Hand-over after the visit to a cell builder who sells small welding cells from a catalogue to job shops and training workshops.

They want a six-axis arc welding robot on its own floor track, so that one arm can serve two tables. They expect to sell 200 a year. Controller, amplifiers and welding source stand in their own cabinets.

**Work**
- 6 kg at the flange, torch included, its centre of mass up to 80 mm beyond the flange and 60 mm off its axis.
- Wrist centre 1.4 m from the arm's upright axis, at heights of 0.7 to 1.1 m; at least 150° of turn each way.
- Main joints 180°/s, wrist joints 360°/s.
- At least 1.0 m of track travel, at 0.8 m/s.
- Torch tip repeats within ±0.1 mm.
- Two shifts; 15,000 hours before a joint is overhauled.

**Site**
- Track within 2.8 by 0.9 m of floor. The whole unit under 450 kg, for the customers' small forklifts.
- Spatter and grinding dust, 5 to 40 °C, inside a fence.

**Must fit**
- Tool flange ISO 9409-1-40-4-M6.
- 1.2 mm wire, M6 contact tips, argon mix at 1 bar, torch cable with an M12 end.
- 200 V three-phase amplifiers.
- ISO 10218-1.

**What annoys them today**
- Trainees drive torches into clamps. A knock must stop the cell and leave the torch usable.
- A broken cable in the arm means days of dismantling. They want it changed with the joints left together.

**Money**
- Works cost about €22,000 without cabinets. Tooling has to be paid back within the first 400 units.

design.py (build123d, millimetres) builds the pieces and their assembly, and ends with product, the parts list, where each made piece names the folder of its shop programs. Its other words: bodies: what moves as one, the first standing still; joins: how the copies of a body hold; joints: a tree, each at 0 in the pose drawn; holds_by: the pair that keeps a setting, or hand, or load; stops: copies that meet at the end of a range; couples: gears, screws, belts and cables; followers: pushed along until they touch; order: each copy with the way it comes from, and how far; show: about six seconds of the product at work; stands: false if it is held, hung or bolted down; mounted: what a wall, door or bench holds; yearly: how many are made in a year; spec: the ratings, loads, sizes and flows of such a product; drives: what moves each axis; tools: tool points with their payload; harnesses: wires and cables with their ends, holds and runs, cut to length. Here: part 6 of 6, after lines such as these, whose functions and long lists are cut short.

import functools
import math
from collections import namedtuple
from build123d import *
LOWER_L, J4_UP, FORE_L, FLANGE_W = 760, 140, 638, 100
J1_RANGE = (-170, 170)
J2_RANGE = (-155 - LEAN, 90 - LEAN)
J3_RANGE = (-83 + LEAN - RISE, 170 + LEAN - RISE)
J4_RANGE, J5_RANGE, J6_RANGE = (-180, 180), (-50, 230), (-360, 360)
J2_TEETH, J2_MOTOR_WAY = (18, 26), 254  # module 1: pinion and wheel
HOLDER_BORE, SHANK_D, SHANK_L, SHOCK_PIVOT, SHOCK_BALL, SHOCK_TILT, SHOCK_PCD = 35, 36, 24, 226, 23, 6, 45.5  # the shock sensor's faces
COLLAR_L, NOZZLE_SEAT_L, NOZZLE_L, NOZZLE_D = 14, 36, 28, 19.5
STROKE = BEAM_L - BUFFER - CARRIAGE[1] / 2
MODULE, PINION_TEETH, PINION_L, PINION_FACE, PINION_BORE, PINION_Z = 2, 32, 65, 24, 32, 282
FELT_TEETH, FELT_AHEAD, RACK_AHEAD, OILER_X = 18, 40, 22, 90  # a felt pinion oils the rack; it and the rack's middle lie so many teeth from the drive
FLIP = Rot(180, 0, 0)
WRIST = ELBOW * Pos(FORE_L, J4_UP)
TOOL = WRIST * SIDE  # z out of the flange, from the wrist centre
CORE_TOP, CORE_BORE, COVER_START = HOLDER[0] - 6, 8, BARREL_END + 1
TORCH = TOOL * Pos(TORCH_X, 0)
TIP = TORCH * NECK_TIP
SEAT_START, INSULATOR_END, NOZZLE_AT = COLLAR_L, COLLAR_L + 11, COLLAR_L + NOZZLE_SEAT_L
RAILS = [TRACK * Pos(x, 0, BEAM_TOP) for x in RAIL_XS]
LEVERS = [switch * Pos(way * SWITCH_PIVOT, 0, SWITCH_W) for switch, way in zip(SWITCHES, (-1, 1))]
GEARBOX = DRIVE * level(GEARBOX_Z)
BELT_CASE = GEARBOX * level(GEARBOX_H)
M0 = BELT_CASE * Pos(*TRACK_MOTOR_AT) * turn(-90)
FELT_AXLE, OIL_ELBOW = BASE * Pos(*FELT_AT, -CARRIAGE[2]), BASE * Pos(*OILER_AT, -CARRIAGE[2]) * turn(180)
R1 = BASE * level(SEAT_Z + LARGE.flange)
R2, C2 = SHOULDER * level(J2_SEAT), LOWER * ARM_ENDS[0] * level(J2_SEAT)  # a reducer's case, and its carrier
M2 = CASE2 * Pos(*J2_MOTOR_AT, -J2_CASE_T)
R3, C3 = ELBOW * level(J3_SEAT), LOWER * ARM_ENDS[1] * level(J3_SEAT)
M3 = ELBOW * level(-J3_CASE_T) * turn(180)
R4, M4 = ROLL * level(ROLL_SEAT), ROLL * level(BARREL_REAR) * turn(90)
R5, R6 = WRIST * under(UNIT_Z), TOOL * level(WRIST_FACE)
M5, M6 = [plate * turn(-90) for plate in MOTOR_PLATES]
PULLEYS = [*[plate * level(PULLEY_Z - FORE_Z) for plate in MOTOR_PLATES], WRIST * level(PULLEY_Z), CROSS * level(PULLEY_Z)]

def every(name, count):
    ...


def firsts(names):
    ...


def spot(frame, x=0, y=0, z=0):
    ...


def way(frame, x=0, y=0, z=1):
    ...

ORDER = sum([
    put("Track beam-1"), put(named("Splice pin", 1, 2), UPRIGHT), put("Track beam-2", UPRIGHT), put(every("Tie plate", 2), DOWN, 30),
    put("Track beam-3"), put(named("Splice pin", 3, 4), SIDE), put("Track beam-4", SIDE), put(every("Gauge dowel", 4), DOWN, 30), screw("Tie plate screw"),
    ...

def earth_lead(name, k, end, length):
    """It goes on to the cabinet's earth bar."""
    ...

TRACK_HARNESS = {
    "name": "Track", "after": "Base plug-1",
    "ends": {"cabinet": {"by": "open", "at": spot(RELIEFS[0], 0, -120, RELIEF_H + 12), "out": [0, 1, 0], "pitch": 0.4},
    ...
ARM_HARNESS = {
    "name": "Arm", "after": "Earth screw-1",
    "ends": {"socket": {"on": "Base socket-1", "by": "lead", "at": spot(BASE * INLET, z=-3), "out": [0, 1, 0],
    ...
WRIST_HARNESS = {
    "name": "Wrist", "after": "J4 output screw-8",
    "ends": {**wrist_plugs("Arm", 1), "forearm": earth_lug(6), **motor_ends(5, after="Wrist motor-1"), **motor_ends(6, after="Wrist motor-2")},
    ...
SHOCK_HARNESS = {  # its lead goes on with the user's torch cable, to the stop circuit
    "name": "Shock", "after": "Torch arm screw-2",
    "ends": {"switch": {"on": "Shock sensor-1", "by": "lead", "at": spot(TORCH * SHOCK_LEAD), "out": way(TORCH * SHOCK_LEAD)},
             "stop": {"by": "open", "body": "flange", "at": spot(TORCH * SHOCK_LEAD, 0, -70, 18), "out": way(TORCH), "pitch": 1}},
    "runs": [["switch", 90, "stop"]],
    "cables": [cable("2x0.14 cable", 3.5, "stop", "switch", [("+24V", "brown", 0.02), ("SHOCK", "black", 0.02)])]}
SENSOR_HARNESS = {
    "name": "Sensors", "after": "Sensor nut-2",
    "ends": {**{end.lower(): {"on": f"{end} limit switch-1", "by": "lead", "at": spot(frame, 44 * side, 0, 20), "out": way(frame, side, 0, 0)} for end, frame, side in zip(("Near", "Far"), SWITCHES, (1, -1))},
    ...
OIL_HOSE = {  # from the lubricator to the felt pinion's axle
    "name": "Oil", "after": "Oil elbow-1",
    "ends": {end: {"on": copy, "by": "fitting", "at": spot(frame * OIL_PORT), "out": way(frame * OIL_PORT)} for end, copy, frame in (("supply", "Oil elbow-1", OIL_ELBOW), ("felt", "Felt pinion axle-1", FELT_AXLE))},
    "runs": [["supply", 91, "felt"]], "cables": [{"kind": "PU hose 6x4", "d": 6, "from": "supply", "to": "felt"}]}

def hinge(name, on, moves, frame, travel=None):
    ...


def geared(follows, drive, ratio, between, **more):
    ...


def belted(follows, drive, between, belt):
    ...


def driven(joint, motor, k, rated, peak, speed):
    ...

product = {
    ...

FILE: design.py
    "joints": [
        {"name": "track", "type": "slide", "on": "frame", "moves": "carriage", "at": spot(RAILS[0]), "axis": [0, 1, 0], "range": [-STROKE, STROKE]},  # the controller keeps within TRAVEL
        hinge("J1", "carriage", "turret", R1, J1_RANGE), hinge("J2", "turret", "lower arm", R2, J2_RANGE), hinge("J3", "lower arm", "elbow", R3, J3_RANGE),
        hinge("J4", "elbow", "forearm", R4, J4_RANGE), hinge("J5", "forearm", "wrist", WRIST, J5_RANGE), hinge("J6", "wrist", "flange", R6, J6_RANGE),
        {"name": "shock", "type": "ball", "on": "flange", "moves": "torch", "at": spot(TORCH, z=SHOCK_PIVOT), "axis": way(TORCH),
         "range": dict.fromkeys(("tilt", "lean", "turn"), [-SHOCK_TILT, SHOCK_TILT]), "holds_by": firsts("Shock sensor, Shock flange")},
        hinge("near lever", "frame", "near lever", LEVERS[0], (0, 70)), hinge("far lever", "frame", "far lever", LEVERS[1] * FLIP, (0, 70)),
        *[hinge(name, on, name, frame) for name, on, frame in (
            ("pinion", "carriage", GEARBOX), ("felt pinion", "carriage", FELT_AXLE), ("track input", "carriage", BELT_CASE), ("track rotor", "carriage", M0), ("J1 rotor", "turret", R1), ("J2 input", "turret", R2),
            ("J2 rotor", "turret", M2), ("J3 rotor", "elbow", M3), ("J4 rotor", "elbow", M4), ("J5 input", "forearm", PULLEYS[2]), ("J5 rotor", "forearm", M5),
            ("J6 input", "wrist", R6), ("cross shaft", "wrist", PULLEYS[3]), ("J6 rotor", "forearm", M6))]],

    "stops": [{"joint": "track", "at": -STROKE, "between": ["Carriage plate-1", "Buffer-1"]}, {"joint": "track", "at": STROKE, "between": ["Carriage plate-1", "Buffer-3"]}],
    "followers": [{"joint": f"{end} lever", "between": [f"Switch lever-{k + 1}", "Switch flag-1"], "toward": -1} for k, end in enumerate(("near", "far"))],
    "couples": [
        geared("pinion", "track", 360 / (math.pi * MODULE * PINION_TEETH), "Track pinion, Rack"),
        geared("felt pinion", "track", 360 / (math.pi * MODULE * FELT_TEETH), "Felt pinion, Rack"),
        geared("track input", "pinion", 10, "Track gearbox input, Track gearbox output", unit=True),
        belted("track rotor", "track input", "Track motor pulley, Track pulley", "Track belt"),
        geared("J1 rotor", "J1", 120, "J1 input gear, J1 carrier", unit=True),  # the motor turns with the output
        geared("J2 input", "J2", 89, "J2 centre gear, J2 carrier", unit=True),
        geared("J2 rotor", "J2 input", -J2_TEETH[1] / J2_TEETH[0], "Shoulder pinion, J2 centre gear"),
        geared("J3 rotor", "J3", -121, "J3 input gear, J3 carrier", unit=True),
        geared("J4 rotor", "J4", -50, "J4 input, J4 output", unit=True),
        geared("J5 input", "J5", -80, "J5 wave generator, J5 flexspline", unit=True),
        belted("J5 rotor", "J5 input", "Wrist motor pulley-1, Wrist pulley-1", "J5 belt"),
        geared("J6 input", "J6", -50, "J6 wave generator, J6 flexspline", unit=True),
        geared("cross shaft", "J6 input", -1, "Mitre gear-1, Mitre gear-2"),
        belted("J6 rotor", "cross shaft", "Wrist motor pulley-2, Wrist pulley-2", "J6 belt")],
    # Rated: the motor's torque through its gearing (0.8 for a cycloidal, 0.65 for a strain wave, 0.9 for the track), or the reducer's rating if that is less.
    # Speed is the top speed, at which the motors turn 3000 (track), 4200, 4500, 4240, 3500, 5600 and 5170 rpm; above 3000 rpm their torque falls.
    "drives": [
        driven("track", "Track", 1, 900, 2700, 1000), driven("J1", "J1", 1, 230, 690, 210), driven("J2", "J2", 1, 490, 1030, 210), driven("J3", "J3", 1, 230, 610, 210),
        driven("J4", "J4", 1, 15.6, 46, 420), driven("J5", "Wrist", 1, 15, 29, 420), {**driven("J6", "Wrist", 2, 10, 23, 620), "with": "J5"}],
    "tools": [{"on": "Tool flange-1", "at": spot(TOOL, z=FLANGE_W), "payload_kg": 6}],
    "order": ORDER,
    # The robot works inside a fence. The cabinet, which is left out, holds the main breaker, the earth bar, the seven amplifiers with their current limits,
    # the brake relays and the stop circuit by which stop button, gate, limit switches and shock sensor cut the drives.
    # 200 V three-phase, one amplifier a motor: track 5.7 A by the track power cable; J1 4.4, J2 8.2, J3 4.4, J4 1.3, J5 and J6 0.9 A by the arm power cable.
    # 24 V, 3 A: one relay and one 1 A fuse a brake, 0.25 to 0.45 A each, in the motor's own cable; limit switches and home sensor by their leads, to three inputs.
    # Encoders take 5 V, 0.1 A and one serial pair each. The trunk brings 24 V, 0.15 A to the encoder board, whose fused converter makes the arm's 5 V; 0.11 V of it is lost to the wrist.
    # The track's encoder has 5 V from its amplifier, and loses 0.1 V in 7 m. Every screen goes on by a pin of its own to the earth bar.
    # The board's 3.6 V, 2.6 Ah cell keeps all seven turn counts, at 3.4 V and 0.05 mA each, for ten months without mains; the trunk's BAT core is linked to the track encoder's in the cabinet.
    # Earth: a core to each motor, and bonding wires to screws in base, lower arm, elbow and forearm (0.08 ohm to the last); the track's beams and the chain tray have a screw and a lead each.
    # Welding current, gas and wire come from the user's source and feeder; their torch cable screws into the core's M12 inlet.
    "harnesses": [TRACK_HARNESS, ARM_HARNESS, WRIST_HARNESS, SHOCK_HARNESS, SENSOR_HARNESS, OIL_HOSE, earth_lead("Frame earth", 2, (80, -70, 30), 115), earth_lead("Tray earth", 3, (120, 0, 4), 111)],
    "show": [
        {"move": {"J1": 20, "J2": -50, "J3": 15, "J5": 30, "J6": -180}, "seconds": 1.5},
        {"move": {"track": -360}, "seconds": 2, "steady": True},
        {"move": {"J1": -30, "J2": -35, "J3": 5, "J4": 45, "J5": 20, "J6": 185}, "seconds": 2},
        {"move": {"track": 0, "J1": 0, "J2": 0, "J3": 0, "J4": 0, "J5": 0, "J6": 0}, "seconds": 1.5}],
    "stands": False,
    "mounted": every("Levelling foot", 6) + every("Tray stand", 3),  # by the site's floor anchors, M12 and M10
    "spec": {"grams": 351000,  # the arm's 144 kg, with an estimate of 205 for the track and 2 for the torch
             "volts": 200, "mates": [["Tool flange-1", "PCD 40"]],
             "flows": [{"of": "argon", "bar": 1, "in": spot(TORCH, 3.5, 0, CORE_TOP + 6), "out": spot(TIP, 6, 0, NOZZLE_AT + NOZZLE_L - 3)}]},
}
